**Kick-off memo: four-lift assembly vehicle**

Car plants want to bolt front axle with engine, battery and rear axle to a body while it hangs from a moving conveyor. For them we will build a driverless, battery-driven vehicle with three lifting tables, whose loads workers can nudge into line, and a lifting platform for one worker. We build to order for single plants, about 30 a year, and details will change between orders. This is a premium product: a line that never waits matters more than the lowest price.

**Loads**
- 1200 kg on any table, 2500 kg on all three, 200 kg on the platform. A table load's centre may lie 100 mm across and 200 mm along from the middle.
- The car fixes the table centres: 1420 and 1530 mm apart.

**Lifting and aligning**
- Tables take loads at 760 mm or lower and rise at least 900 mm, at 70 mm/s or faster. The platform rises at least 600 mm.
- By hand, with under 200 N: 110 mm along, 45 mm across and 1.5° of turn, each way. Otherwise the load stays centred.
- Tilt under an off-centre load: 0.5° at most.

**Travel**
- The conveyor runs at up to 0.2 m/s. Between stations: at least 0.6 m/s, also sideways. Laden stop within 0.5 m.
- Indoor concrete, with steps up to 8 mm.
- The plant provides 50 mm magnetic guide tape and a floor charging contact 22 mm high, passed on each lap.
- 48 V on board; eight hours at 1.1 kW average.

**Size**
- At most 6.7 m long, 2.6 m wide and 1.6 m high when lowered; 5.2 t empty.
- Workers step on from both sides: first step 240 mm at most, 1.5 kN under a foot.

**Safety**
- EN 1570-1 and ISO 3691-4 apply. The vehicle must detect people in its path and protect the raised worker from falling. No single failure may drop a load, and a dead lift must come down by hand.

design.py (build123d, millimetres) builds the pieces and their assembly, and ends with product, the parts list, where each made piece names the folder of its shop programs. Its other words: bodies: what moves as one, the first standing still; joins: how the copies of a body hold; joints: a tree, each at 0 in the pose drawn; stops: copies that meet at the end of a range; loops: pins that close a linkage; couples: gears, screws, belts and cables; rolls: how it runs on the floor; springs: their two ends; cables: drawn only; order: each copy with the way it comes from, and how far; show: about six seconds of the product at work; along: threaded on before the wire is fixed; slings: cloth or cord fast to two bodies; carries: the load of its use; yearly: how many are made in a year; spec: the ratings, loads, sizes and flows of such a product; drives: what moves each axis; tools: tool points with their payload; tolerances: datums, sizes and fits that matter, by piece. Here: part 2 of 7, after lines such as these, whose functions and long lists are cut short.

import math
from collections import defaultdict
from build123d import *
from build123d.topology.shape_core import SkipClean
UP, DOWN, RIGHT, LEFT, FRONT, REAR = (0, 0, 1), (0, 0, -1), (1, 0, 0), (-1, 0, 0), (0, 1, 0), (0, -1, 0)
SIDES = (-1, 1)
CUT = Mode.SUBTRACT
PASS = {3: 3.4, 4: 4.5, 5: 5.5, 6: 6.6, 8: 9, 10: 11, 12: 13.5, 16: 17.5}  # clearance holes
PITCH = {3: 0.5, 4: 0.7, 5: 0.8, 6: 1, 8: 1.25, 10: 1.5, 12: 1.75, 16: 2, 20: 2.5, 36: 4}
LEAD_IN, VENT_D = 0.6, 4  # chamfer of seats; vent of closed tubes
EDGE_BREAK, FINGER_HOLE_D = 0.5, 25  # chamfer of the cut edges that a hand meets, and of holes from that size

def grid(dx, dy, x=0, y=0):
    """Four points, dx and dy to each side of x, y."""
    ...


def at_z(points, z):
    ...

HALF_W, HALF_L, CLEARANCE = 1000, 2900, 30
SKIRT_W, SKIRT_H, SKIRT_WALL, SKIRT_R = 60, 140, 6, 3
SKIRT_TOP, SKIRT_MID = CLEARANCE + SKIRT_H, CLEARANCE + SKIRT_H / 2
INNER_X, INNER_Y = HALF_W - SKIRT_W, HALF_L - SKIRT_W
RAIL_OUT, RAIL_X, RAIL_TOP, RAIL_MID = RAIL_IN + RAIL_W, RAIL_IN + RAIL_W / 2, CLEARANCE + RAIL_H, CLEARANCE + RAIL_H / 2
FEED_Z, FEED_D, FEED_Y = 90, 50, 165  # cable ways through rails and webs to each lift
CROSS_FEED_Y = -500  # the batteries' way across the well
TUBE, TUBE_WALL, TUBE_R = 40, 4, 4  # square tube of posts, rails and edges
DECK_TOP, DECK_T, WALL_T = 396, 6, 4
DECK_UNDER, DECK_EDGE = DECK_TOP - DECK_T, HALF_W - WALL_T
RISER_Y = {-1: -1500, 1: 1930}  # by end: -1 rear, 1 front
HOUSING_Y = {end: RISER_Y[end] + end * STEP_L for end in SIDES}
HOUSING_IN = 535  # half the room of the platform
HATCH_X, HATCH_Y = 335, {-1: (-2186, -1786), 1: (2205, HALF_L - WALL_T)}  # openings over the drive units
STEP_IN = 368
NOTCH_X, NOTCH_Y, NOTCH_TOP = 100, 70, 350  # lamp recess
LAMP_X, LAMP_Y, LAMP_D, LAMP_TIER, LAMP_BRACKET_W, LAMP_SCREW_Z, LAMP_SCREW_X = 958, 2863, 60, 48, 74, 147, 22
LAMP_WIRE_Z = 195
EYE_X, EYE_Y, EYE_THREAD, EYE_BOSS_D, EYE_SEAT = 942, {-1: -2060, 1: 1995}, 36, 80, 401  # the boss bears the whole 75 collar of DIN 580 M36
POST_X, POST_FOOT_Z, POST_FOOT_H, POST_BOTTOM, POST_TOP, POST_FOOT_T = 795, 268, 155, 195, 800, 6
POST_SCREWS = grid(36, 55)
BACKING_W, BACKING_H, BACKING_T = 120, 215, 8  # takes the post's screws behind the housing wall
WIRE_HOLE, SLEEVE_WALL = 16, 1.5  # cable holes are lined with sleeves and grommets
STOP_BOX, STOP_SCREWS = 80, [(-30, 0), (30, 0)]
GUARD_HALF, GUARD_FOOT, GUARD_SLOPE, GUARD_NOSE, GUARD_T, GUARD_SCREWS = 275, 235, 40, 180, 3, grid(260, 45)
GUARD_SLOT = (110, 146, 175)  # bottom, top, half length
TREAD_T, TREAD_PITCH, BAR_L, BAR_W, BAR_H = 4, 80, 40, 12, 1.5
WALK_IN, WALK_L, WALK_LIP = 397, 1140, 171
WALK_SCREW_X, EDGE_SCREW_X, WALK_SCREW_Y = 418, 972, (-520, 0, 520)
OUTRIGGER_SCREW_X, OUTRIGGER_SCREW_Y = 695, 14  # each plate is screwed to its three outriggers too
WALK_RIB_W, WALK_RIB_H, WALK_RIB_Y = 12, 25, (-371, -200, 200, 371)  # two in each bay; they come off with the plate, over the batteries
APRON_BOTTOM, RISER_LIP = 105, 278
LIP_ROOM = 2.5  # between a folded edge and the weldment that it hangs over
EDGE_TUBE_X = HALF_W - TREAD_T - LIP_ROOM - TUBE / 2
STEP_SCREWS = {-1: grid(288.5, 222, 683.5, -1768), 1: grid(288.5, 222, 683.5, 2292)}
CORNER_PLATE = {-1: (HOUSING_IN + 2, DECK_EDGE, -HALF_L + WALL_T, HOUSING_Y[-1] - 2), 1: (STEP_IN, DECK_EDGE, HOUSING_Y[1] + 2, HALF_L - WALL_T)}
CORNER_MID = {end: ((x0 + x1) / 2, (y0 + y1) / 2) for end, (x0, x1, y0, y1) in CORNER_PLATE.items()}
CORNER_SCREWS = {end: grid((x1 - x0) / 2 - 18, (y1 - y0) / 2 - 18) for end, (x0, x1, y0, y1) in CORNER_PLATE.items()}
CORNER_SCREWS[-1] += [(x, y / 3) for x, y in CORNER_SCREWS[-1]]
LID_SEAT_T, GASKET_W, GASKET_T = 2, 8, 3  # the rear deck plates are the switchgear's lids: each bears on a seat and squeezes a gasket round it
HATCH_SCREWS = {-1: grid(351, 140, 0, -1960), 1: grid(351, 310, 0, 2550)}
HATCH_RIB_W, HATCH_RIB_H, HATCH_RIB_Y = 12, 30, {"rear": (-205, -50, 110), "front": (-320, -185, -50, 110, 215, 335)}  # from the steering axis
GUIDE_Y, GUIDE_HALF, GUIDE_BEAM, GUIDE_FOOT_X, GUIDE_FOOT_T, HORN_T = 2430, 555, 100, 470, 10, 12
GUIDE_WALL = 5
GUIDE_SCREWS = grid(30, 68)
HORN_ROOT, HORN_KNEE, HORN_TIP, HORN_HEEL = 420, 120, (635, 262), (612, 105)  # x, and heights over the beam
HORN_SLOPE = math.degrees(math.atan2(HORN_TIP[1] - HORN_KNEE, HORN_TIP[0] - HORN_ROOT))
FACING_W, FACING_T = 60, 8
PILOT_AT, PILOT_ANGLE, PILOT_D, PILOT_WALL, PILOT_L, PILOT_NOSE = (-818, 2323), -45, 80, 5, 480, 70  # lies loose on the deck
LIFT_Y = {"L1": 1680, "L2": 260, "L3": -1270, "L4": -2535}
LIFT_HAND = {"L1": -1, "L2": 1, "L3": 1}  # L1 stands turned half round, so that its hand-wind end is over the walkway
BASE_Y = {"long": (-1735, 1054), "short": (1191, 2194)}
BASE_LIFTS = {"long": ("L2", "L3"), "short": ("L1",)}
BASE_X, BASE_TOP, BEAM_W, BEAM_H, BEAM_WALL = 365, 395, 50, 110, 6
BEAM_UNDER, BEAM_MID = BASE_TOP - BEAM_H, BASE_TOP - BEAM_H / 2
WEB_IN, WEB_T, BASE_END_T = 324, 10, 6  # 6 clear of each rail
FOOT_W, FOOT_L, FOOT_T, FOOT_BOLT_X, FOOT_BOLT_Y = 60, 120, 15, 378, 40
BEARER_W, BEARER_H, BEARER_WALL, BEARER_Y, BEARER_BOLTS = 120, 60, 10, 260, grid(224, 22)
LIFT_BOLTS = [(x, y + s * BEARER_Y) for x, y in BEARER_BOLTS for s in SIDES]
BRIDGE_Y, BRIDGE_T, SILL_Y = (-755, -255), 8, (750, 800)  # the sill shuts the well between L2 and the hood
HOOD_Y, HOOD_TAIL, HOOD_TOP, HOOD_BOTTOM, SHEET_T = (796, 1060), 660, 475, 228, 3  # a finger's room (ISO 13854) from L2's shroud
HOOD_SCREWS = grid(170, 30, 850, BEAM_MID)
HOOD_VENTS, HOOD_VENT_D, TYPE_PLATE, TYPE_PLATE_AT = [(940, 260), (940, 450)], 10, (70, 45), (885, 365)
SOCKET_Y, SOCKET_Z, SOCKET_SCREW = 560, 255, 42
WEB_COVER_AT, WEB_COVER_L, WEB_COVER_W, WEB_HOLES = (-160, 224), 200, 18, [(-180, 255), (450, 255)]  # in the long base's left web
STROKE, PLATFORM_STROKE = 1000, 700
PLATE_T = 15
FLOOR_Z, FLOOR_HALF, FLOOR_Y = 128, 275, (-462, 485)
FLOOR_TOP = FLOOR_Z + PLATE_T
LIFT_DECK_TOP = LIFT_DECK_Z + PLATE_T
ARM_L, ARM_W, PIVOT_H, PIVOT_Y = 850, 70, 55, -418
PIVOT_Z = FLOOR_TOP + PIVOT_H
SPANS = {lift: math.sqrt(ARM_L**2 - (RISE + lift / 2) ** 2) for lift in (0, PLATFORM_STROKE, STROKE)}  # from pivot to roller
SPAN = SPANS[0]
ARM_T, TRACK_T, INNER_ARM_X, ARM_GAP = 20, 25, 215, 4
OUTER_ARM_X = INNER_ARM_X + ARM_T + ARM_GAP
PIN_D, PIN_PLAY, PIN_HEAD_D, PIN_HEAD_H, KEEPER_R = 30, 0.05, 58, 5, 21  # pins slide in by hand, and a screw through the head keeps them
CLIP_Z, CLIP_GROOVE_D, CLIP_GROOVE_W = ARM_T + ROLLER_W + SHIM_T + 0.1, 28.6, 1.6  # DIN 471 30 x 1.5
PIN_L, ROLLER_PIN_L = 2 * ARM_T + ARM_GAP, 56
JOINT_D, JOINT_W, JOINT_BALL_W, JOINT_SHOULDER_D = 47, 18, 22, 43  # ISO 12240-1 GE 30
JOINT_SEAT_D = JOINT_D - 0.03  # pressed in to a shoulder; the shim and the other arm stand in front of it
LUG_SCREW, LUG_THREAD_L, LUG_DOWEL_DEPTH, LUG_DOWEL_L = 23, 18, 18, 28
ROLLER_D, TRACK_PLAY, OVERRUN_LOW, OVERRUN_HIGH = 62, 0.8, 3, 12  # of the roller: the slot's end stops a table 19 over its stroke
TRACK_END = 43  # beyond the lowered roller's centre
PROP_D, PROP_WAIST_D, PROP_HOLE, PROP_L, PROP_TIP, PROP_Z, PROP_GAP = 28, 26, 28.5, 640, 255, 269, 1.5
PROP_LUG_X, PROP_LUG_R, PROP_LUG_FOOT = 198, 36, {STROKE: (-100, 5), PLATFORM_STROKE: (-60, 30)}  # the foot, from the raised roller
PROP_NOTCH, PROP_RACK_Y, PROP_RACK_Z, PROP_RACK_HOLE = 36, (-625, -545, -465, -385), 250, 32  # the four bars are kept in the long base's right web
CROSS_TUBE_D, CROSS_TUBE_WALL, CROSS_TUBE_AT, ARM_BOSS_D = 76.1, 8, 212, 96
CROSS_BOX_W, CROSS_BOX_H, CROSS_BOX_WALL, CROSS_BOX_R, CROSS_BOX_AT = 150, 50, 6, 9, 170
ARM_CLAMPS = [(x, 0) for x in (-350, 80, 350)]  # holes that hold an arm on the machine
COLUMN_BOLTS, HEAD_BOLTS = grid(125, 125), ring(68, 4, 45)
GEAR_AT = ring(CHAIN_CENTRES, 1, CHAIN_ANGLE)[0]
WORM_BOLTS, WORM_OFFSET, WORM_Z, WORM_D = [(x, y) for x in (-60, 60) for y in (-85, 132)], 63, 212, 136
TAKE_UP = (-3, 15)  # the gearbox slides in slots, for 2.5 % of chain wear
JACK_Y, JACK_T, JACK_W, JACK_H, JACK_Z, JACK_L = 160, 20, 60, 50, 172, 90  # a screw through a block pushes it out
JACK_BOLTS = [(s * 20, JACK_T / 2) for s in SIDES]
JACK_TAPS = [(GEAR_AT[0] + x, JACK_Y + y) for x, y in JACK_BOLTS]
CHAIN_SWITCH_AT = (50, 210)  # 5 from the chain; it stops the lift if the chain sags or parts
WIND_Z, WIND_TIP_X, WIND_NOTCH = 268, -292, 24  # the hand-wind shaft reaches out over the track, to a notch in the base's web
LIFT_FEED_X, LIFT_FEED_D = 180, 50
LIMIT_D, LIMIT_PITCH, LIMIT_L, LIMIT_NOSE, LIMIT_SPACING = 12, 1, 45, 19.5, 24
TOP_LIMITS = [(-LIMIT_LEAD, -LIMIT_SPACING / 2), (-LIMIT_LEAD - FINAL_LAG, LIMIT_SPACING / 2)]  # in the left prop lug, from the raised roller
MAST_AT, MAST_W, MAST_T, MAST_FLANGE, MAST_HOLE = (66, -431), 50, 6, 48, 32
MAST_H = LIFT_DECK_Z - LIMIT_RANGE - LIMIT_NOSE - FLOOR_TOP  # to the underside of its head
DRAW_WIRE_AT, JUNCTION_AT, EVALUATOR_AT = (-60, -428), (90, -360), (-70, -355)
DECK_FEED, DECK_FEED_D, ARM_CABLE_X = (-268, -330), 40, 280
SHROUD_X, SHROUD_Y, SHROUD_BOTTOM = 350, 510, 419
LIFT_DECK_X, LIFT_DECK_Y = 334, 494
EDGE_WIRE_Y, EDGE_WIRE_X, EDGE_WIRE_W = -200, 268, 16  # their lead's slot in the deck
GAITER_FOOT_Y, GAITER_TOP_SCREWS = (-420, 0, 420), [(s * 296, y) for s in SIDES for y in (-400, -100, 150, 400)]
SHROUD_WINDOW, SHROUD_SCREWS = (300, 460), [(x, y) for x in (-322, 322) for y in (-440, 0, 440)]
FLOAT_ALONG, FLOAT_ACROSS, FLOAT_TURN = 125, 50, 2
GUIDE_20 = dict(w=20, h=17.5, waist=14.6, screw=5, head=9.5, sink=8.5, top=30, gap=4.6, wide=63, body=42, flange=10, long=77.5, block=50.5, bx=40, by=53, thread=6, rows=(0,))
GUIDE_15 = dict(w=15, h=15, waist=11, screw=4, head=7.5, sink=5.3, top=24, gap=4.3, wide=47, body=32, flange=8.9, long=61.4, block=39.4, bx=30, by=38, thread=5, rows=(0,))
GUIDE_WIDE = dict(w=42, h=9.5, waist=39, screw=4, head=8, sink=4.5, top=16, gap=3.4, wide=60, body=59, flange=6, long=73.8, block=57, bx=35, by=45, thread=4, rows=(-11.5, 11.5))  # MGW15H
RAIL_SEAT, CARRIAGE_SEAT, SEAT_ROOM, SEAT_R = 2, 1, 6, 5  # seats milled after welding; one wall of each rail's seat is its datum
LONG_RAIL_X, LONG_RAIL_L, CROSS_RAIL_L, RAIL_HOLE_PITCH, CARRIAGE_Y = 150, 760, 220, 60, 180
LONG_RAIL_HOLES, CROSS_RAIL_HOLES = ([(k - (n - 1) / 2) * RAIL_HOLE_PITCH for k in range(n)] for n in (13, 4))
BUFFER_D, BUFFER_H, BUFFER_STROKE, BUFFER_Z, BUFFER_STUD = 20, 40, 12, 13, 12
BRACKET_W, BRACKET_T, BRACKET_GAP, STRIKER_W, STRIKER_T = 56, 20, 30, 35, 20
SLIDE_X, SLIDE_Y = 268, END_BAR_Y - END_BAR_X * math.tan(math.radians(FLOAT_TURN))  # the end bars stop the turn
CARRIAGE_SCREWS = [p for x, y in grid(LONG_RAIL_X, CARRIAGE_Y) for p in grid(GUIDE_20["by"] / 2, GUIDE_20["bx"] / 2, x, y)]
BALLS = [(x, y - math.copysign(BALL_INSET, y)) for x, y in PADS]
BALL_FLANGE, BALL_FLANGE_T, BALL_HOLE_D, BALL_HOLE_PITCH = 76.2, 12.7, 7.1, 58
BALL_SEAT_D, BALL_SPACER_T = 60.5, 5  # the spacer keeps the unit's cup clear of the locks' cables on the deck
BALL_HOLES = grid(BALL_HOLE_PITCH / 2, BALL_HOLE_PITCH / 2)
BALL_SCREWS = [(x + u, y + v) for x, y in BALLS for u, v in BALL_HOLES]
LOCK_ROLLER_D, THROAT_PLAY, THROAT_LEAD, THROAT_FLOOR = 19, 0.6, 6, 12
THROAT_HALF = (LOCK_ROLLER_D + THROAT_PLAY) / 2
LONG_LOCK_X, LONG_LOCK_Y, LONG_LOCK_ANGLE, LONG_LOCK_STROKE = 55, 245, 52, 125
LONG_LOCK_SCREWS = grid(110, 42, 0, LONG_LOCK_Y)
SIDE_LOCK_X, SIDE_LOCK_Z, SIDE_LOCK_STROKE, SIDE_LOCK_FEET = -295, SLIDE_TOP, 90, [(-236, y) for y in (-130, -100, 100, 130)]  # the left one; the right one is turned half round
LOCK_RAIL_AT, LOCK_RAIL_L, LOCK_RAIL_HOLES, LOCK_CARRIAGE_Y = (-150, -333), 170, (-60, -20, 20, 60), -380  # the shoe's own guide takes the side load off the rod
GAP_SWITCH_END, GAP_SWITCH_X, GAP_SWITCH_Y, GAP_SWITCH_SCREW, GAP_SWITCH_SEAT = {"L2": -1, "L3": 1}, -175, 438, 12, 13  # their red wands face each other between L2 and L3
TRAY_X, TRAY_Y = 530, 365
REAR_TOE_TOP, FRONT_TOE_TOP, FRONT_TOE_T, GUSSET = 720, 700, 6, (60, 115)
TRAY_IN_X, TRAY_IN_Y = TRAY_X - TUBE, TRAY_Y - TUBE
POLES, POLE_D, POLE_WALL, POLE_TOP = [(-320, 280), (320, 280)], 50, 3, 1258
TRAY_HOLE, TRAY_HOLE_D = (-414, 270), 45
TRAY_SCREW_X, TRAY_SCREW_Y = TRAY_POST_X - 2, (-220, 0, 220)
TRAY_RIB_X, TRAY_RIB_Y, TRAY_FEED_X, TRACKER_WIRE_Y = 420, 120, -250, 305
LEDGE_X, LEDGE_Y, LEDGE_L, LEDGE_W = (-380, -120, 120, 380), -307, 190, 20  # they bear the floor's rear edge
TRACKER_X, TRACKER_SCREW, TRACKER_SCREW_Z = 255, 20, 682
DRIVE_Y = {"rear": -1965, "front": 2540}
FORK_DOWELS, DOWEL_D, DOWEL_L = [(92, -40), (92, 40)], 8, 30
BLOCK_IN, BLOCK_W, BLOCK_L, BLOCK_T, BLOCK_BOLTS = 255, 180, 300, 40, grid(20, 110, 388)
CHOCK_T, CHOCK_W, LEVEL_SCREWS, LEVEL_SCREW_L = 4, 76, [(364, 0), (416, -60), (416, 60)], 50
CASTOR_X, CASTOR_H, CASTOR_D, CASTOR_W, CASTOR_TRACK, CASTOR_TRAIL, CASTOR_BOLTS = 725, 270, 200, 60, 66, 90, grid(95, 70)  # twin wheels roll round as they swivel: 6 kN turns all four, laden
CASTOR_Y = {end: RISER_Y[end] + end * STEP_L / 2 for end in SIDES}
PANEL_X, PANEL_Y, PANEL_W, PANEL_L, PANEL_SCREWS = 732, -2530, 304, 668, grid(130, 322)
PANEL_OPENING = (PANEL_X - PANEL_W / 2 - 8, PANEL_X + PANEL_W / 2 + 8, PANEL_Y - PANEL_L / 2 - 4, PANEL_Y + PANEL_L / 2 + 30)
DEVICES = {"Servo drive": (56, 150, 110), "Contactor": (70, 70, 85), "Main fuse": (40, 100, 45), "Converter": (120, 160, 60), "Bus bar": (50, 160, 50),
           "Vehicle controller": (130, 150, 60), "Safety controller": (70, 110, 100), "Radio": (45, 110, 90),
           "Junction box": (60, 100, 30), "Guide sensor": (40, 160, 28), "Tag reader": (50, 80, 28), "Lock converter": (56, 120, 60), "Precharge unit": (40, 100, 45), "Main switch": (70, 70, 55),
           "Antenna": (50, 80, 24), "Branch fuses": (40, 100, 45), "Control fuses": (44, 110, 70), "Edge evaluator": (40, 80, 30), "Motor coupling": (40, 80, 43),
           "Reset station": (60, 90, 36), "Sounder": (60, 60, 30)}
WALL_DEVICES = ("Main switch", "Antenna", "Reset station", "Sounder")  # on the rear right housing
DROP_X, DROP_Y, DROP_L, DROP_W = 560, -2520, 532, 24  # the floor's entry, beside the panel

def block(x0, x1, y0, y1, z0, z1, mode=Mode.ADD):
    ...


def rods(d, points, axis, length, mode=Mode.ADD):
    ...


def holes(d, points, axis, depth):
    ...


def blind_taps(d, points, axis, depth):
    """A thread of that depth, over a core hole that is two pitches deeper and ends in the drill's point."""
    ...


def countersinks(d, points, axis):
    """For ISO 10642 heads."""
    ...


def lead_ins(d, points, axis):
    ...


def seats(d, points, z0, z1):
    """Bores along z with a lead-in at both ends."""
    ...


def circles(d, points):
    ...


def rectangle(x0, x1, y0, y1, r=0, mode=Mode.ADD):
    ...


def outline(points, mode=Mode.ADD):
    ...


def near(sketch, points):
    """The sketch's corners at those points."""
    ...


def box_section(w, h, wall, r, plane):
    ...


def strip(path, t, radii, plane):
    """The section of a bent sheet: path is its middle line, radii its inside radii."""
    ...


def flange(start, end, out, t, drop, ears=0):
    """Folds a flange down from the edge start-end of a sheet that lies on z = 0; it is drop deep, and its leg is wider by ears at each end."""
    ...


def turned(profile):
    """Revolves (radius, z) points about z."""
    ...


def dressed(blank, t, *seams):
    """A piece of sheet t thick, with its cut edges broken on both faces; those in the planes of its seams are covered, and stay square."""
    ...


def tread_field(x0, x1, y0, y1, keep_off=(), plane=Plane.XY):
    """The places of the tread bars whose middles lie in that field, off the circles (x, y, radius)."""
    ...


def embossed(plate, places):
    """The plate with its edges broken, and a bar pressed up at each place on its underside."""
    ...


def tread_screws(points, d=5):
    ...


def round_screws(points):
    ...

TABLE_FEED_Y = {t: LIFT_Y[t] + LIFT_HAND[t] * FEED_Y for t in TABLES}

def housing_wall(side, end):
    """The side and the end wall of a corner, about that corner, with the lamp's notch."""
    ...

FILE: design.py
def make_rear_left_housing():
    return dressed(housing_wall(-1, -1), WALL_T)


def make_rear_right_housing():
    return dressed(housing_wall(1, -1), WALL_T)


def make_front_left_housing():
    return dressed(housing_wall(-1, 1), WALL_T)


def make_front_right_housing():
    return dressed(housing_wall(1, 1), WALL_T)


def make_post_backing():
    """About the cable hole."""
    with BuildPart() as plate:
        with BuildSketch():
            rectangle(-BACKING_W / 2, BACKING_W / 2, SKIRT_TOP - POST_FOOT_Z, SKIRT_TOP + BACKING_H - POST_FOOT_Z)
            circles(6, POST_SCREWS)
            circles(WIRE_HOLE, [(0, 0)])
        extrude(amount=BACKING_T)
    return plate.part


def make_lamp_recess():
    """It stands either way up, for the left and the right corners."""
    t, h = SHEET_T, DECK_UNDER - SKIRT_TOP
    with BuildPart() as recess:
        extrude(strip([(-NOTCH_X - t / 2, WALL_T), (-NOTCH_X - t / 2, NOTCH_Y + t / 2), (-WALL_T, NOTCH_Y + t / 2)], t, [t], Plane.XY.offset(-h / 2)), h, dir=UP)
        holes(WIRE_HOLE, [(-NOTCH_X, HALF_L - LAMP_Y, s * (h / 2 + SKIRT_TOP - LAMP_WIRE_Z)) for s in SIDES], LEFT, t)
    return recess.part


def inner_wall():
    with BuildPart() as wall:
        with BuildSketch():
            rectangle(-HALF_L + WALL_T, HATCH_Y[-1][0], SKIRT_TOP, DECK_TOP)
            rectangle(HATCH_Y[-1][0], HOUSING_Y[-1], SKIRT_TOP, DECK_UNDER)  # on to the bulkhead
        extrude(amount=WALL_T / 2, both=True)
    return wall.part


def make_left_inner_wall():
    return dressed(inner_wall(), WALL_T)


def make_right_inner_wall():
    return dressed(inner_wall(), WALL_T)


def deck_frame(end):
    """The top of one side's housing and step; turned over, it serves the other side."""
    tip, riser, (hatch0, hatch1) = end * (HALF_L - WALL_T), RISER_Y[end] + end * TREAD_T, HATCH_Y[end]
    inner = [(STEP_IN, hatch1), (HATCH_X, hatch1), (HATCH_X, hatch0), (HOUSING_IN + WALL_T, hatch0), (HOUSING_IN + WALL_T, tip)] if end < 0 else [(STEP_IN, hatch0), (HATCH_X, hatch0), (HATCH_X, tip)]
    with BuildPart() as frame:
        with BuildSketch() as flat:
            outline([(DECK_EDGE, tip), (DECK_EDGE, riser), (STEP_IN, riser)] + inner)
            fillet(near(flat, [(DECK_EDGE, tip)]), WALL_T + 1)
            rectangle(CASTOR_X - 175, CASTOR_X + 155, CASTOR_Y[end] - 240, CASTOR_Y[end] + 240, 20, CUT)
            if end < 0:
                rectangle(*PANEL_OPENING, 8, CUT)
            else:
                rectangle(RAIL_OUT, CASTOR_X + 135, HOUSING_Y[1] + 50, HALF_L - 60, 20, CUT)
                circles(6, [(GUIDE_FOOT_X + u, GUIDE_Y + v) for u, v in GUIDE_SCREWS])
            circles(20, [(u, DRIVE_Y["rear" if end < 0 else "front"] + v) for u, v in BLOCK_BOLTS + LEVEL_SCREWS])  # for the driver
            circles(EYE_BOSS_D + 0.1, [(EYE_X, EYE_Y[end])])
            circles(5, STEP_SCREWS[end] + [(CORNER_MID[end][0] + u, CORNER_MID[end][1] + v) for u, v in CORNER_SCREWS[end]] + [p for p in HATCH_SCREWS[end] if p[0] > 0])
        extrude(amount=DECK_T / 2, both=True)
    return frame.part


def make_rear_deck_frame():
    return dressed(deck_frame(-1), DECK_T)


def make_front_deck_frame():
    return dressed(deck_frame(1), DECK_T)


def make_switchgear_floor():
    """Seam-welded under the right bay."""
    x0, x1, y0 = HOUSING_IN + WALL_T, INNER_X + 10, PANEL_OPENING[2] - 4
    recess = (HALF_W - NOTCH_X - SHEET_T, NOTCH_Y + SHEET_T - HALF_L)
    with BuildPart() as floor:
        with BuildSketch() as flat:
            outline([(x0, y0), (recess[0], y0), recess, (x1, recess[1]), (x1, HOUSING_Y[-1]), (x0, HOUSING_Y[-1])])
            fillet(near(flat, [recess]), 2 * SHEET_T)
            rectangle(DROP_X - DROP_W / 2, DROP_X + DROP_W / 2, DROP_Y - DROP_L / 2, DROP_Y + DROP_L / 2, 8, CUT)
            circles(PASS[8], [(PANEL_X + x, PANEL_Y + y) for x, y in PANEL_SCREWS])
        extrude(amount=SHEET_T / 2, both=True)
    return floor.part


def lid_outline(inset, mode=Mode.ADD):
    x0, x1, y0, y1 = CORNER_PLATE[-1]
    rectangle(x0 + inset, x1 - inset, y0 + inset, y1 - inset, 4, mode)


def make_lid_seat():
    """Turned over, it serves the left bay. It is."""
    with BuildPart() as seat:
        with BuildSketch():
            lid_outline(GASKET_W + 2)
            rectangle(*PANEL_OPENING, 8, CUT)
            circles(PASS[6], [(CORNER_MID[-1][0] + u, CORNER_MID[-1][1] + v) for u, v in CORNER_SCREWS[-1]])
        extrude(amount=LID_SEAT_T / 2, both=True)
    return seat.part


EYE_BOSS_L, EYE_DEPTH = EYE_SEAT - SKIRT_TOP, 62
BOSS_PROFILE = [(0, 0), (EYE_BOSS_D / 2, 0), (EYE_BOSS_D / 2, EYE_BOSS_L - 1), (EYE_BOSS_D / 2 - 1, EYE_BOSS_L), (0, EYE_BOSS_L)]


def make_eye_boss():
    core = EYE_THREAD - PITCH[EYE_THREAD]
    with BuildPart() as boss:
        turned(BOSS_PROFILE)
        holes(EYE_THREAD, [(0, 0, EYE_BOSS_L)], DOWN, EYE_DEPTH)
        holes(core, [(0, 0, EYE_BOSS_L)], DOWN, EYE_DEPTH + 10)
    return boss.part


# ================================================================ Tread plates; each lies on z = 0
EDGE_ROOM, BEND_ROOM = 33, 48  # from a bar's middle to an edge, and to the outside of a bend


def walkway_plate():
    with BuildPart() as plate:
        block(WALK_IN, HALF_W - 2 * TREAD_T, -WALK_L / 2, WALK_L / 2, 0, TREAD_T)
        flange((HALF_W - 2 * TREAD_T, -WALK_L / 2), (HALF_W - 2 * TREAD_T, WALK_L / 2), RIGHT, TREAD_T, RAIL_TOP - WALK_LIP)
        tread_screws(WALK_SCREWS)
    return plate.part, tread_field(WALK_IN + EDGE_ROOM, HALF_W - BEND_ROOM, -WALK_L / 2 + EDGE_ROOM, WALK_L / 2 - EDGE_ROOM, round_screws(WALK_SCREWS))


WALK_SCREWS = [(x, y) for x in (WALK_SCREW_X, EDGE_SCREW_X) for y in WALK_SCREW_Y] + [(OUTRIGGER_SCREW_X, k * (WALK_L / 2 + 1 - OUTRIGGER_SCREW_Y)) for k in (-1, 0, 1)]


def step_cover(side, end):
    """The top of a step, with an apron over the skirt and a lip over the riser."""
    t, flip = TREAD_T, lambda points: [(side * p[0], *p[1:]) for p in points]
    outer, lip, back = HALF_W + LIP_ROOM - t, RISER_Y[end] + end * (t - LIP_ROOM), HOUSING_Y[end]
    feet = [(GUIDE_FOOT_X, GUIDE_Y + v, 65) for v in (-45, 0, 45)] if end > 0 else []
    with BuildPart() as cover:
        block(side * STEP_IN, side * outer, lip, back, 0, t)
        flange((side * outer, lip), (side * outer, back), (side, 0, 0), t, DECK_TOP - APRON_BOTTOM)
        flange((side * STEP_IN, lip), (side * outer, lip), (0, -end, 0), t, DECK_TOP - RISER_LIP)
        tread_screws(flip(STEP_SCREWS[end]))
        holes(EYE_BOSS_D + 10, [(side * EYE_X, EYE_Y[end], 0)], UP, t)  # room for the bead
        if feet:
            holes(PASS[6], [(side * (GUIDE_FOOT_X + u), GUIDE_Y + v, 0) for u, v in GUIDE_SCREWS], UP, t)
    xs, ys = sorted((side * (STEP_IN + EDGE_ROOM), side * (outer + 2 * t - BEND_ROOM))), sorted((lip + end * (BEND_ROOM - 2 * t), back - end * EDGE_ROOM))
    bars = tread_field(*xs, *ys, flip(round_screws(STEP_SCREWS[end]) + feet + [(EYE_X, EYE_Y[end], 40)]))
    apron = Plane((side * (outer + t), (lip + back) / 2, 0), x_dir=(0, side, 0), z_dir=(side, 0, 0))
    half = abs(back - lip) / 2 - EDGE_ROOM
    bars += tread_field(-half, half, APRON_BOTTOM - DECK_TOP + EDGE_ROOM, t - BEND_ROOM, plane=apron)
    riser = Plane((side * (STEP_IN + outer) / 2, lip - end * t, 0), x_dir=(end, 0, 0), z_dir=(0, -end, 0))
    half = (outer - STEP_IN) / 2 - EDGE_ROOM
    bars += tread_field(-half, half, RISER_LIP - DECK_TOP + EDGE_ROOM, t - BEND_ROOM, plane=riser)
    return cover.part, bars


def corner_plate(end):
    x0, x1, y0, y1 = CORNER_PLATE[end]
    x, y = (x1 - x0) / 2, (y1 - y0) / 2
    with BuildPart() as plate:
        block(-x, x, -y, y, 0, TREAD_T)
        tread_screws(CORNER_SCREWS[end])
    return plate.part, tread_field(EDGE_ROOM - x, x - EDGE_ROOM, EDGE_ROOM - y, y - EDGE_ROOM, round_screws(CORNER_SCREWS[end]))


def hatch_plate(end):
    (y0, y1), x = HATCH_Y[end], STEP_IN - 2
    with BuildPart() as plate:
        block(-x, x, y0, y1, 0, TREAD_T)
        if end < 0:
            block(-HOUSING_IN, HOUSING_IN, y0, HOUSING_Y[end] - 2, 0, TREAD_T)
        tread_screws(HATCH_SCREWS[end])
    return plate.part, tread_field(EDGE_ROOM - x, x - EDGE_ROOM, y0 + EDGE_ROOM, y1 - EDGE_ROOM, round_screws(HATCH_SCREWS[end]))


TRAY_SCREWS = [(s * TRAY_SCREW_X, y) for s in SIDES for y in TRAY_SCREW_Y] + [(x, LEDGE_Y) for x in LEDGE_X]


def platform_floor():
    x, y0, y1 = TRAY_X - FRONT_TOE_T - 1, -TRAY_IN_Y + SHEET_T + 1, TRAY_Y - FRONT_TOE_T - 1
    with BuildPart() as plate:
        block(-x, x, y0, y1, 0, TREAD_T)
        tread_screws(TRAY_SCREWS, 4)
        holes(POLE_D + 2, at_z(POLES, 0), UP, TREAD_T)
        holes(TRAY_HOLE_D, [(*TRAY_HOLE, 0)], UP, TREAD_T)
        holes(WIRE_HOLE, [(TRACKER_X, TRACKER_WIRE_Y, 0)], UP, TREAD_T)
    return plate.part, tread_field(EDGE_ROOM - x, x - EDGE_ROOM, y0 + EDGE_ROOM, y1 - EDGE_ROOM, round_screws(TRAY_SCREWS) + [(*p, POLE_D / 2 + 1) for p in POLES + [TRAY_HOLE]] + [(TRACKER_X, TRACKER_WIRE_Y, 11)])


def make_walkway_plate():
    return embossed(*walkway_plate())


def make_rear_left_step_cover():
    return embossed(*step_cover(-1, -1))


def make_rear_right_step_cover():
    return embossed(*step_cover(1, -1))


def make_front_left_step_cover():
    return embossed(*step_cover(-1, 1))


def make_front_right_step_cover():
    return embossed(*step_cover(1, 1))


def make_rear_deck_plate():
    return embossed(*corner_plate(-1))


def make_front_deck_plate():
    return embossed(*corner_plate(1))


def make_rear_hatch():
    return embossed(*hatch_plate(-1))


def make_front_hatch():
    return embossed(*hatch_plate(1))


def make_hatch_rib():
    """Stitch-welded under a hatch."""
    with BuildPart() as rib:
        block(5 - HATCH_X, HATCH_X - 5, -HATCH_RIB_W / 2, HATCH_RIB_W / 2, -HATCH_RIB_H, 0)
    return rib.part


def make_walkway_rib():
    """Stitch-welded under a walkway plate, from the rail to the edge tube."""
    with BuildPart() as rib:
        block(RAIL_OUT + 2.5, EDGE_TUBE_X - TUBE / 2 - 3, -WALK_RIB_W / 2, WALK_RIB_W / 2, -WALK_RIB_H, 0)
    return rib.part


def make_platform_floor():
    return embossed(*platform_floor())


# ================================================================ Fittings of the carrier
def square_tube(length, start=0):
    """Along z."""
    extrude(box_section(TUBE, TUBE, TUBE_WALL, TUBE_R, Plane.XY.offset(start)), length)


def make_stop_post():
    with BuildPart() as post:
        square_tube(POST_TOP - POST_BOTTOM)
        holes(WIRE_HOLE, [(0, TUBE / 2, POST_FOOT_Z - POST_BOTTOM)], REAR, TUBE_WALL)
    return post.part


def make_post_foot():
    with BuildPart() as foot:
        with BuildSketch():
            RectangleRounded(100, POST_FOOT_H, 4)
            circles(PASS[6], POST_SCREWS)
            circles(WIRE_HOLE, [(0, 0)])
        extrude(amount=POST_FOOT_T)
    return foot.part


def make_post_head():
    with BuildPart() as plate:
        with BuildSketch():
            RectangleRounded(STOP_BOX, STOP_BOX, 8)
            circles(PASS[4], STOP_SCREWS)
            circles(WIRE_HOLE, [(0, 0)])
        extrude(amount=WALL_T)
    return plate.part


LAMP_SCREWS = [(-18, 0), (18, 0)]


def make_lamp_bracket():
    """About the lamp's axis; its leg hangs over the skirt on -y."""
    t, edge = SHEET_T, LAMP_Y - HALF_L
    with BuildPart() as bracket:
        block(-LAMP_BRACKET_W / 2, LAMP_BRACKET_W / 2, edge + t, LAMP_D / 2 - 2, 0, t)
        flange((-LAMP_BRACKET_W / 2, edge + t), (LAMP_BRACKET_W / 2, edge + t), REAR, t, 37)
        holes(PASS[4], at_z(LAMP_SCREWS, 0), UP, t)
        countersinks(4, at_z(LAMP_SCREWS, 0), UP)
        holes(PASS[5], [(s * LAMP_SCREW_X, edge, LAMP_SCREW_Z - SKIRT_TOP) for s in SIDES], REAR, t)
    return bracket.part


GUARD_APEX = GUARD_FOOT * math.tan(math.radians(GUARD_SLOPE))


def scanner_guard_blank():
    """Its feet lie on y = 0 and its nose points to -y."""
    t, (low, high, half) = GUARD_T, GUARD_SLOT
    path = [(-GUARD_HALF, -t / 2), (-GUARD_FOOT, -t / 2), (0, -t / 2 - GUARD_APEX), (GUARD_FOOT, -t / 2), (GUARD_HALF, -t / 2)]
    with BuildPart() as guard:
        extrude(strip(path, t, [t, GUARD_NOSE, t], Plane.XY.offset(-SKIRT_H / 2)), SKIRT_H, dir=UP)
        end = Vector(half, -t / 2 - (GUARD_FOOT - half) * math.tan(math.radians(GUARD_SLOPE)))
        inward = Vector(-math.sin(math.radians(GUARD_SLOPE)), math.cos(math.radians(GUARD_SLOPE)))
        a, b = end + inward * 20, end - inward * 200
        with BuildSketch(Plane.XY.offset(low - SKIRT_MID)):
            outline([(a.X, a.Y), (b.X, b.Y), (-b.X, b.Y), (-a.X, a.Y)])
        extrude(amount=high - low, mode=CUT)
        holes(PASS[6], [(x, 0, z) for x, z in GUARD_SCREWS], REAR, t)
    return guard.part


def make_scanner_guard():
    return dressed(scanner_guard_blank(), GUARD_T)


def guard_lid_blank():
    drop = GUARD_T / 2 * (1 / math.cos(math.radians(GUARD_SLOPE)) - 1)
    tip, half = GUARD_APEX - drop, GUARD_FOOT - 6
    back = tip - half * math.tan(math.radians(GUARD_SLOPE))
    with BuildPart() as lid:
        with BuildSketch() as flat:
            outline([(-half, -1), (-half, -back), (0, -tip), (half, -back), (half, -1)])
            fillet(near(flat, [(0, -tip)]), GUARD_NOSE)
        extrude(amount=GUARD_T)
    return lid.part


def make_guard_lid():
    return dressed(guard_lid_blank(), GUARD_T)


def guide_beam_blank():
    with BuildPart() as beam:
        extrude(box_section(GUIDE_BEAM, GUIDE_BEAM, GUIDE_WALL, 8, Plane.YZ), GUIDE_HALF, both=True)
    return beam.part


def make_guide_beam():
    return dressed(guide_beam_blank(), GUIDE_WALL)


def make_guide_foot():
    with BuildPart() as foot:
        with BuildSketch():
            RectangleRounded(90, 166, 8)
            circles(PASS[6], GUIDE_SCREWS)
        extrude(amount=GUIDE_FOOT_T)
    return foot.part


def make_guide_horn():
    with BuildPart() as horn:
        with BuildSketch() as flat:
            outline([(HORN_ROOT, 0), (GUIDE_HALF, 0), (GUIDE_HALF, 20), HORN_HEEL, (HORN_HEEL[0], HORN_TIP[1] - 45), (HORN_TIP[0], HORN_TIP[1] - 20), HORN_TIP, (HORN_ROOT, HORN_KNEE)])
            fillet(near(flat, [(HORN_ROOT, HORN_KNEE)]), 13)
        extrude(amount=HORN_T / 2, both=True)
    return horn.part


def make_horn_facing():
    """The bent strip that the body carrier slides down."""
    t, lift = FACING_T, FACING_T / 2 / math.cos(math.radians(HORN_SLOPE))
    slope = math.tan(math.radians(HORN_SLOPE))
    x = HORN_ROOT - t / 2
    with BuildPart() as facing_strip:
        extrude(strip([(x, 0), (x, HORN_KNEE + lift - slope * t / 2), (HORN_TIP[0], HORN_TIP[1] + lift)], t, [12], Plane.XY.offset(-FACING_W / 2)), FACING_W, dir=UP)
    return facing_strip.part


def make_loose_pilot_tube():
    with BuildPart() as tube:
        rods(PILOT_D, [(0, 0, 0)], UP, PILOT_L)
        holes(PILOT_D - 2 * PILOT_WALL, [(0, 0, 0)], UP, PILOT_L)
    return tube.part


NOSE_PROFILE = [(0, -15), (PILOT_D / 2 - PILOT_WALL - 1, -15), (PILOT_D / 2 - PILOT_WALL - 0.05, -14), (PILOT_D / 2 - PILOT_WALL - 0.05, 0), (PILOT_D / 2 - 1, 0), (PILOT_D / 2 - 1, 20), (15, PILOT_NOSE), (0, PILOT_NOSE)]


def make_loose_pilot_nose():
    with BuildPart() as nose:
        turned(NOSE_PROFILE)
    return nose.part


# ================================================================ Lift bases
def base_beam(kind):
    """It serves on either side."""
    y0, y1 = BASE_Y[kind]
    with BuildPart() as beam:
        extrude(box_section(BEAM_W, BEAM_H, BEAM_WALL, 6, Plane.XZ.offset(-y0)), y1 - y0, dir=FRONT)
        holes(5, [(0, LIFT_Y[t] + y, BEAM_H / 2) for t in BASE_LIFTS[kind] for y in GAITER_FOOT_Y], DOWN, BEAM_WALL)
        if kind == "long":
            holes(6, [(BEAM_W / 2, y, z - BEAM_MID) for y, z in HOOD_SCREWS], LEFT, BEAM_W)
    return beam.part


def bar_cradles(d):
    """Square holes that stand on a corner, so that a stored bar of that diameter lies in a V."""
    with Locations(*[(y, PROP_RACK_Z + (PROP_RACK_HOLE - d) / math.sqrt(2)) for y in PROP_RACK_Y]):
        RectangleRounded(PROP_RACK_HOLE, PROP_RACK_HOLE, 6, rotation=45, mode=CUT)


WEB_SEAM = Plane((0, BEAM_UNDER, 0), z_dir=FRONT)

def base_web(kind, side):
    y0, y1 = BASE_Y[kind]
    with BuildPart() as web:
        with BuildSketch():
            rectangle(y0, y1, CLEARANCE, BEAM_UNDER)
            circles(FEED_D + 10, [(TABLE_FEED_Y[t], FEED_Z) for t in BASE_LIFTS[kind]])
            for t in BASE_LIFTS[kind]:
                if side == -LIFT_HAND[t]:  # for the hand-wind socket
                    ends = [LIFT_Y[t] + LIFT_HAND[t] * (GEAR_AT[1] + WORM_OFFSET + shift + s * WIND_NOTCH / 2) for s, shift in zip(SIDES, TAKE_UP)]
                    rectangle(*ends, WIND_Z - WIND_NOTCH / 2, BEAM_MID, 8, CUT)
                if side > 0:  # for the prop bar
                    y = LIFT_Y[t] + LIFT_HAND[t] * (PIVOT_Y + SPANS[STROKE] + prop_hole(STROKE)[0])
                    rectangle(y - PROP_NOTCH / 2, y + PROP_NOTCH / 2, PROP_Z - PROP_NOTCH / 2, BEAM_MID, 8, CUT)
            if kind == "long":
                circles(FEED_D + 10, [(CROSS_FEED_Y, FEED_Z)])
                if side < 0:
                    circles(5, [(SOCKET_Y + s * SOCKET_SCREW, SOCKET_Z) for s in SIDES])
                    circles(20, [(SOCKET_Y, SOCKET_Z)])
                    circles(HOOD_VENT_D, WEB_HOLES)
                    with Locations(WEB_COVER_AT):
                        RectangleRounded(WEB_COVER_L, WEB_COVER_W, 8, mode=CUT)
                else:
                    bar_cradles(PROP_D)
        extrude(amount=WEB_T / 2, both=True)
    return web.part


def make_long_base_beam():
    return base_beam("long")


def make_short_base_beam():
    return base_beam("short")


def make_long_base_web():
    return dressed(base_web("long", -1), WEB_T, WEB_SEAM)


def make_right_long_base_web():
    return dressed(base_web("long", 1), WEB_T, WEB_SEAM)


def make_short_base_web():
    return dressed(base_web("short", -1), WEB_T, WEB_SEAM)


def make_right_short_base_web():
    return dressed(base_web("short", 1), WEB_T, WEB_SEAM)


def prop_rack_blank():
    """It hangs under the bridge."""
    with BuildPart() as rack:
        with BuildSketch() as flat:
            rectangle(PROP_RACK_Y[0] - 35, PROP_RACK_Y[-1] + 35, PROP_RACK_Z - 30, BASE_TOP - BRIDGE_T)
            fillet(flat.vertices().group_by(Axis.Y)[0], 15)
            bar_cradles(PROP_WAIST_D)
        extrude(amount=BRIDGE_T / 2, both=True)
    return rack.part


def make_prop_rack():
    return dressed(prop_rack_blank(), BRIDGE_T)


def base_end_blank():
    x, wide = WEB_IN + WEB_T, BASE_X - 1.5  # it goes between the hood's sides
    with BuildPart() as plate:
        with BuildSketch():
            outline([(-x, FLOOR_Z - BEARER_H), (x, FLOOR_Z - BEARER_H), (x, BEAM_UNDER), (wide, BEAM_UNDER), (wide, BASE_TOP), (-wide, BASE_TOP), (-wide, BEAM_UNDER), (-x, BEAM_UNDER)])
        extrude(amount=BASE_END_T / 2, both=True)
    return plate.part


def make_base_end():
    return dressed(base_end_blank(), BASE_END_T)


def make_base_foot():
    with BuildPart() as foot:
        with BuildSketch() as flat:
            rectangle(0, FOOT_W, -FOOT_L / 2, FOOT_L / 2)
            fillet(flat.vertices().group_by(Axis.X)[-1], 6)
            circles(PASS[10], [(FOOT_BOLT_X - WEB_IN - WEB_T, s * FOOT_BOLT_Y) for s in SIDES])
        extrude(amount=FOOT_T)
    return foot.part


def make_foot_rib():
    h = BEAM_UNDER - RAIL_TOP - FOOT_T
    with BuildPart() as rib:
        with BuildSketch():
            outline([(0, 0), (FOOT_W - 6, 0), (FOOT_W - 6, 12), (BASE_X - WEB_IN - WEB_T - 6, h), (0, h)])
        extrude(amount=WEB_T / 2, both=True)
    return rib.part


def base_bridge_blank():
    with BuildPart() as plate:
        with BuildSketch():
            rectangle(BEAM_W - BASE_X, BASE_X - BEAM_W, *BRIDGE_Y)
        extrude(amount=BRIDGE_T)
    return plate.part


def make_base_bridge():
    return dressed(base_bridge_blank(), BRIDGE_T)


def make_base_sill():
    with BuildPart() as sill:
        block(BEAM_W - BASE_X, BASE_X - BEAM_W, *SILL_Y, 0, BRIDGE_T)
    return sill.part


def hood_blank():
    t, x = SHEET_T, BASE_X + SHEET_T / 2
    with BuildPart() as hood:
        path = [(-x, HOOD_BOTTOM), (-x, HOOD_TOP - t / 2), (x, HOOD_TOP - t / 2), (x, HOOD_BOTTOM)]
        extrude(strip(path, t, [t, t], Plane.XZ.offset(-HOOD_TAIL)), HOOD_Y[1] - HOOD_TAIL, dir=FRONT)
        block(-HALF_W, HALF_W, HOOD_TAIL, HOOD_Y[0], BASE_TOP, HOOD_TOP, CUT)
        holes(PASS[6], [(-HALF_W, y, z) for y, z in HOOD_SCREWS], RIGHT, 2 * HALF_W)
        holes(HOOD_VENT_D, [(-HALF_W, y, z) for y, z in HOOD_VENTS], RIGHT, 2 * HALF_W)
    return hood.part


def make_hood():
    return dressed(hood_blank(), SHEET_T)


def make_type_plate():
    with BuildPart() as plate:
        with BuildSketch():
            RectangleRounded(*TYPE_PLATE, 4)
        extrude(amount=SHEET_T)
    return plate.part


def make_hood_end():
    with BuildPart() as plate:
        with BuildSketch() as flat:
            rectangle(-BASE_X, BASE_X, BASE_TOP + 1, HOOD_TOP - SHEET_T)
            fillet(flat.vertices().group_by(Axis.Y)[-1], SHEET_T + 0.5)
        extrude(amount=SHEET_T / 2, both=True)
    return plate.part


# ================================================================ Scissor lift
def device_screws(name):
    return [s * (DEVICES[name][1] / 2 + 8) for s in SIDES]


def device_thread(name):
    """Those on the thin housing wall take M4."""
    return 4 if name in WALL_DEVICES else 5


DRAW_WIRE_SCREWS = [(DRAW_WIRE_AT[0] + s * 48, DRAW_WIRE_AT[1]) for s in SIDES]
MAST_SCREWS, LOW_LIMITS = ([(MAST_AT[0] + k * MAST_HOLE, MAST_AT[1] + s * LIMIT_SPACING / 2) for s in SIDES] for k in (1, -1))
FLOOR_LUGS, DECK_LUGS = ([(s * (x + ARM_T / 2), PIVOT_Y) for s in SIDES] for x in (INNER_ARM_X, OUTER_ARM_X))


def lug_screws(lugs):
    return [(x, y + s * LUG_SCREW) for x, y in lugs for s in SIDES]


def lift_floor_blank():
    with BuildPart() as plate:
        with BuildSketch():
            rectangle(-FLOOR_HALF, FLOOR_HALF, *FLOOR_Y, 10)
            circles(16, LIFT_BOLTS)
            circles(12, COLUMN_BOLTS)
            circles(10, [(GEAR_AT[0] + x, GEAR_AT[1] + y) for x, y in WORM_BOLTS])
            circles(8, [CHAIN_SWITCH_AT] + JACK_TAPS)
            circles(6, MAST_SCREWS)
            circles(PASS[10], lug_screws(FLOOR_LUGS))
            circles(DOWEL_D, FLOOR_LUGS)
            circles(5, DRAW_WIRE_SCREWS + [(u + x, v) for name, (u, v) in (("Junction box", JUNCTION_AT), ("Edge evaluator", EVALUATOR_AT)) for x in device_screws(name)])
            circles(LIFT_FEED_D, [(s * LIFT_FEED_X, FEED_Y) for s in SIDES])
        extrude(amount=PLATE_T)
    return plate.part


def make_lift_floor():
    return dressed(lift_floor_blank(), PLATE_T)


def make_jack_block():
    with BuildPart() as part:
        block(-JACK_W / 2, JACK_W / 2, 0, JACK_T, 0, JACK_H)
        holes(10, [(0, 0, JACK_Z - FLOOR_TOP)], FRONT, JACK_T)
        holes(PASS[8], at_z(JACK_BOLTS, 0), UP, JACK_H)
    return part.part


def joint_seats(points):
    """For spherical plain bearings, which go in from +z down to a shoulder."""
    holes(JOINT_SHOULDER_D, at_z(points, ARM_T / 2), DOWN, ARM_T)
    holes(JOINT_SEAT_D, at_z(points, ARM_T / 2), DOWN, JOINT_W)
    lead_ins(JOINT_SEAT_D, at_z(points, ARM_T / 2), DOWN)


def make_pivot_lug():
    """About its bore; it stands on y = -PIVOT_H."""
    with BuildPart() as lug:
        block(-ARM_W / 2, ARM_W / 2, -PIVOT_H, ARM_W / 2, -ARM_T / 2, ARM_T / 2)
        joint_seats([(0, 0)])
        blind_taps(10, [(s * LUG_SCREW, -PIVOT_H, 0) for s in SIDES], FRONT, LUG_THREAD_L)
        holes(DOWEL_D, [(0, -PIVOT_H, 0)], FRONT, LUG_DOWEL_DEPTH)
        holes(DOWEL_D - 0.2, [(0, -PIVOT_H, 0)], FRONT, LUG_DOWEL_DEPTH + 2)  # the reamer's run-out
    return lug.part


def track_run(stroke):
    """The slot's inner end stops an overrun at the top, the column's head one at the bottom."""
    return SPAN - SPANS[stroke] + OVERRUN_LOW + OVERRUN_HIGH


def roller_track(stroke):
    half = track_run(stroke) / 2
    with BuildPart() as track:
        with BuildSketch() as flat:
            rectangle(-half - PIVOT_H, half + TRACK_END, -PIVOT_H, PIVOT_H)
            fillet(flat.vertices().group_by(Axis.Y)[-1], 40)
            SlotCenterToCenter(2 * half, ROLLER_D + TRACK_PLAY, mode=CUT)
        extrude(amount=TRACK_T / 2, both=True)
    return track.part


def make_roller_track():
    return roller_track(STROKE)


def make_platform_track():
    return roller_track(PLATFORM_STROKE)


def prop_hole(stroke):
    """From the raised roller: the bar passes just clear of the lower arms' upper edges."""
    up, slope = PROP_Z - PIVOT_Z, math.acos(SPANS[stroke] / ARM_L)
    return ((ARM_W + PROP_D) / 2 + PROP_GAP - up * math.cos(slope)) / math.sin(slope), up


def prop_lug(stroke):
    """About the raised roller's axis. It leans the way that the bar pulls it."""
    (x, y), (heel, toe), r = prop_hole(stroke), PROP_LUG_FOOT[stroke], PROP_LUG_R
    with BuildPart() as lug:
        with BuildSketch() as flat:
            outline([(heel, -PIVOT_H), (toe, -PIVOT_H), (x + r, y - r), (x + r, y + r), (x - r, y + r)])
            fillet(flat.vertices().group_by(Axis.Y)[-1], 25)
            circles(LIMIT_D, TOP_LIMITS)
        extrude(amount=ARM_T / 2, both=True)
        seats(PROP_HOLE, [(x, y)], -ARM_T / 2, ARM_T / 2)
    return lug.part


def make_prop_lug():
    return prop_lug(STROKE)


def make_platform_prop_lug():
    return prop_lug(PLATFORM_STROKE)


PROP_WAISTS = [(s * PROP_LUG_X - ARM_T / 2 - 2, s * PROP_LUG_X + ARM_T / 2 + 2) for s in SIDES]
PROP_END = PROP_L - PROP_TIP
PROP_GRIP = (PROP_END - 28, PROP_END - 8)
PROP_PROFILE = ([(0, -PROP_TIP), (PROP_D / 2 - 4, -PROP_TIP), (PROP_D / 2, 10 - PROP_TIP)]
                + [p for a, b in PROP_WAISTS + [PROP_GRIP] for p in ((PROP_D / 2, a), (PROP_WAIST_D / 2, a), (PROP_WAIST_D / 2, b), (PROP_D / 2, b))]
                + [(PROP_D / 2, PROP_END - 2), (PROP_D / 2 - 2, PROP_END), (0, PROP_END)])


def make_prop_bar():
    """About the lift's middle."""
    with BuildPart() as bar:
        turned(PROP_PROFILE)
    return bar.part


def make_switch_mast():
    """It holds the two lower limit switches under the deck."""
    t = MAST_T
    with BuildPart() as mast:
        path = [(MAST_FLANGE, t / 2), (0, t / 2), (0, MAST_H + t / 2), (-MAST_FLANGE, MAST_H + t / 2)]
        extrude(strip(path, t, [8, 8], Plane.XZ.offset(MAST_W / 2)), MAST_W, dir=FRONT)
        holes(PASS[6], [(MAST_HOLE, s * LIMIT_SPACING / 2, 0) for s in SIDES], UP, t)
        holes(LIMIT_D, [(-MAST_HOLE, s * LIMIT_SPACING / 2, MAST_H) for s in SIDES], UP, t)
    return mast.part


def scissor_arm(bores, bosses):
    """It is wider at its middle pin, where a propped lift bends it most, and at the seam of a round torsion tube."""
    places = [k * ARM_L / 2 for k in (-1, 0, 1)]
    with BuildPart() as arm:
        with BuildSketch() as flat:
            SlotCenterToCenter(ARM_L, ARM_W)
            for x in bosses:
                with Locations((x, 0)):
                    Circle(ARM_BOSS_D / 2)
                fillet(near(flat, grid(ARM_W / 2, ARM_W / 2, x)), 40)
            circles(PASS[6], ARM_CLAMPS)
        extrude(amount=ARM_T / 2, both=True)
        for x, d in zip(places, bores):
            seats(d, [(x, 0)], -ARM_T / 2, ARM_T / 2) if d == PIN_D else joint_seats([(x, 0)])
        holes(5, [(x - KEEPER_R, 0, -ARM_T / 2) for x, d in zip(places, bores) if d == PIN_D], UP, ARM_T)
    return arm.part


def make_outer_arm():
    return scissor_arm((PIN_D, PIN_D, PIN_D), (0, CROSS_TUBE_AT - ARM_L / 2))


def make_inner_arm():
    return scissor_arm((JOINT_D, JOINT_D, PIN_D), (0,))


def make_outer_cross_tube():
    with BuildPart() as tube:
        with BuildSketch():
            Circle(CROSS_TUBE_D / 2)
            Circle(CROSS_TUBE_D / 2 - CROSS_TUBE_WALL, mode=CUT)
        extrude(amount=OUTER_ARM_X, both=True)
        holes(VENT_D, [(0, 0, 0)], RIGHT, CROSS_TUBE_D)
    return tube.part


def make_inner_cross_tube():
    with BuildPart() as tube:
        extrude(box_section(CROSS_BOX_W, CROSS_BOX_H, CROSS_BOX_WALL, CROSS_BOX_R, Plane.XY), INNER_ARM_X, both=True)
        holes(VENT_D, [(CROSS_BOX_W / 2, 0, 0)], LEFT, CROSS_BOX_WALL)
    return tube.part


JOURNAL_R = (PIN_D - PIN_PLAY) / 2


def pin_profile(length):
    return [(0, -PIN_HEAD_H), (PIN_HEAD_D / 2 - 1, -PIN_HEAD_H), (PIN_HEAD_D / 2, 1 - PIN_HEAD_H), (PIN_HEAD_D / 2, 0), (JOURNAL_R, 0), (JOURNAL_R, length - 1), (JOURNAL_R - 1, length), (0, length)]


def flange_pin(length):
    with BuildPart() as pin:
        turned(pin_profile(length))
        holes(PASS[5], [(-KEEPER_R, 0, -PIN_HEAD_H)], UP, PIN_HEAD_H)
        countersinks(5, [(-KEEPER_R, 0, -PIN_HEAD_H)], UP)
    return pin.part


def make_scissor_pin():
    return flange_pin(PIN_L)


def make_roller_pin():
    with BuildPart() as pin:
        add(flange_pin(ROLLER_PIN_L))
        with BuildSketch(Plane.XY.offset(CLIP_Z)):
            Circle(PIN_D / 2)
            Circle(CLIP_GROOVE_D / 2, mode=CUT)
        extrude(amount=CLIP_GROOVE_W, mode=CUT)
    return pin.part


# ================================================================ Floating table
def both_ends(points):
    """The points, and the same turned half round."""
    return points + [(-x, -y) for x, y in points]


def rail_seat(g, length, x=0, y=0):
    """x0, x1, y0, y1 of the seat of a rail along y; the rail is pushed against the wall at x0."""
    return x - g["w"] / 2, x + g["w"] / 2 + 1, y - length / 2 - SEAT_ROOM, y + length / 2 + SEAT_ROOM


def milled_seats(fields, z, depth):
    """Sunk from the face at z: up if depth is positive."""
    with BuildSketch(Plane.XY.offset(z)) as sketch:
        for field in fields:
            rectangle(*field, SEAT_R)
    extrude(sketch.sketch, depth, mode=CUT)


LONG_RAIL_SEATS = [rail_seat(GUIDE_20, LONG_RAIL_L, s * LONG_RAIL_X) for s in SIDES]
CARRIAGE_SEATS = [(x - GUIDE_20["wide"] / 2 - 2, x + GUIDE_20["wide"] / 2 + 2, y - GUIDE_20["long"] / 2 - SEAT_ROOM, y + GUIDE_20["long"] / 2 + SEAT_ROOM) for x, y in grid(LONG_RAIL_X, CARRIAGE_Y)]
CROSS_RAIL_SEATS = [(y0, y1, x0, x1) for x0, x1, y0, y1 in [rail_seat(GUIDE_15, CROSS_RAIL_L)]]
LOCK_RAIL_SEATS = [(s * x0, s * x1, -s * (SLIDE_Y + SEAT_ROOM), s * y1) for x0, x1, _, y1 in [rail_seat(GUIDE_WIDE, LOCK_RAIL_L, *LOCK_RAIL_AT)] for s in SIDES]


def lift_deck_blank():
    with BuildPart() as deck:
        with BuildSketch():
            RectangleRounded(2 * LIFT_DECK_X, 2 * LIFT_DECK_Y, 8)
            with Locations((LONG_LOCK_X - LONG_LOCK_STROKE / 2, LONG_LOCK_Y)):
                SlotCenterToCenter(LONG_LOCK_STROKE + 4, 26, mode=CUT)
            rectangle(-90, 90, -405, -255, 20, CUT)  # hand hole
            rectangle(EDGE_WIRE_X, SHROUD_X, EDGE_WIRE_Y - EDGE_WIRE_W / 2, EDGE_WIRE_Y + EDGE_WIRE_W / 2, 6, CUT)
            circles(PASS[10], HEAD_BOLTS)
            circles(DECK_FEED_D, both_ends([DECK_FEED]))
            circles(PASS[10], lug_screws(DECK_LUGS))
            circles(DOWEL_D, DECK_LUGS)
            circles(5, [DRAW_WIRE_AT] + GAITER_TOP_SCREWS + [(GAP_SWITCH_X, end * GAP_SWITCH_Y + s * GAP_SWITCH_SCREW) for end in SIDES for s in SIDES])
            circles(5, [(s * LONG_RAIL_X, y) for s in SIDES for y in LONG_RAIL_HOLES])
            circles(6, SHROUD_SCREWS + LONG_LOCK_SCREWS)
        extrude(amount=PLATE_T)
    return deck.part


def make_lift_deck():
    with BuildPart() as deck:
        add(lift_deck_blank())
        milled_seats(LONG_RAIL_SEATS, PLATE_T, -RAIL_SEAT)
    return deck.part


def make_buffer_bracket():
    """The buffer stands on x = 0, between two horns that point to +x."""
    with BuildPart() as bracket:
        with BuildSketch():
            rectangle(-BRACKET_T, BUFFER_H - BUFFER_STROKE, -BRACKET_W / 2, BRACKET_W / 2)
            rectangle(0, BUFFER_H, -BRACKET_GAP / 2, BRACKET_GAP / 2, 4, CUT)
        extrude(amount=BRACKET_T)
        holes(6, [(0, 0, BUFFER_Z)], LEFT, BRACKET_T)
    return bracket.part


def make_striker():
    with BuildPart() as striker:
        Box(STRIKER_W, BRACKET_W, STRIKER_T)
    return striker.part


def shroud_blank():
    t = SHEET_T
    x, y = SHROUD_X - 2 * t, SHROUD_Y - 2 * t
    with BuildPart() as shroud:
        with BuildSketch():
            Rectangle(2 * x, 2 * y)
            RectangleRounded(2 * SHROUD_WINDOW[0], 2 * SHROUD_WINDOW[1], 10, mode=CUT)
            circles(PASS[6], SHROUD_SCREWS)
        extrude(amount=t)
        for s in SIDES:
            flange((s * x, -y), (s * x, y), (s, 0, 0), t, LIFT_DECK_TOP - SHROUD_BOTTOM, t - 0.3)
            flange((-x, s * y), (x, s * y), (0, s, 0), t, LIFT_DECK_TOP - SHROUD_BOTTOM, t - 0.3)
    return shroud.part


def make_shroud():
    """The outer edges at its corners and its window's rim are broken; the safety edges cover its lower rim."""
    with BuildPart() as shroud:
        add(shroud_blank())
        walls = [shroud.faces().sort_by(axis)[k] for axis in (Axis.X, Axis.Y) for k in (0, -1)]
        corners = [edge for wall in walls for edge in wall.edges().filter_by(Axis.Z).group_by(SortBy.LENGTH)[-1]]
        window = shroud.faces().sort_by(Axis.Z)[-1].inner_wires().sort_by(SortBy.LENGTH)[-1]
        chamfer([*corners, *window.edges()], EDGE_BREAK)
    return shroud.part


LOCK_RAIL_SCREWS = [(LOCK_RAIL_AT[0] + x, LOCK_RAIL_AT[1] + y) for x in GUIDE_WIDE["rows"] for y in LOCK_RAIL_HOLES]


def slide_plate_blank():
    """It floats lengthwise; its V window is what the plunger centres, and clears the withdrawn roller with the buffers fully pressed."""
    mouth, half = LONG_LOCK_X - THROAT_LEAD, FLOAT_ALONG + BUFFER_STROKE + THROAT_FLOOR + 3
    knee = mouth - (half - THROAT_HALF) / math.tan(math.radians(LONG_LOCK_ANGLE))
    side = [(LONG_LOCK_X + THROAT_FLOOR, THROAT_HALF), (mouth, THROAT_HALF), (knee, half), (LONG_LOCK_X - LONG_LOCK_STROKE - THROAT_FLOOR, half)]
    window = side + [(x, -y) for x, y in side[::-1]]
    with BuildPart() as plate:
        with BuildSketch() as flat:
            RectangleRounded(2 * SLIDE_X, 2 * SLIDE_Y, 20)
            outline([(x, LONG_LOCK_Y + y) for x, y in window], CUT)
            fillet(near(flat, [(x, LONG_LOCK_Y + y) for x, y in window]), 5)
            rectangle(-90, 90, -380, -110, 20, CUT)
            circles(BALL_SEAT_D, BALLS)
            circles(PASS[6], CARRIAGE_SCREWS)
            circles(4, [(x, 0) for x in CROSS_RAIL_HOLES] + both_ends(LOCK_RAIL_SCREWS))
            circles(6, both_ends(SIDE_LOCK_FEET) + BALL_SCREWS)
        extrude(amount=PLATE_T)
        lead_ins(BALL_SEAT_D, at_z(BALLS, PLATE_T), DOWN)
    return plate.part


def make_slide_plate():
    with BuildPart() as plate:
        add(slide_plate_blank())
        milled_seats(CARRIAGE_SEATS, 0, CARRIAGE_SEAT)
        milled_seats(CROSS_RAIL_SEATS + LOCK_RAIL_SEATS, PLATE_T, -RAIL_SEAT)
    return plate.part


def make_ball_spacer():
    with BuildPart() as spacer:
        with BuildSketch():
            RectangleRounded(BALL_FLANGE, BALL_FLANGE, 6)
            Circle((BALL_SEAT_D + 0.5) / 2, mode=CUT)
            circles(BALL_HOLE_D, BALL_HOLES)
        extrude(amount=BALL_SPACER_T)
    return spacer.part
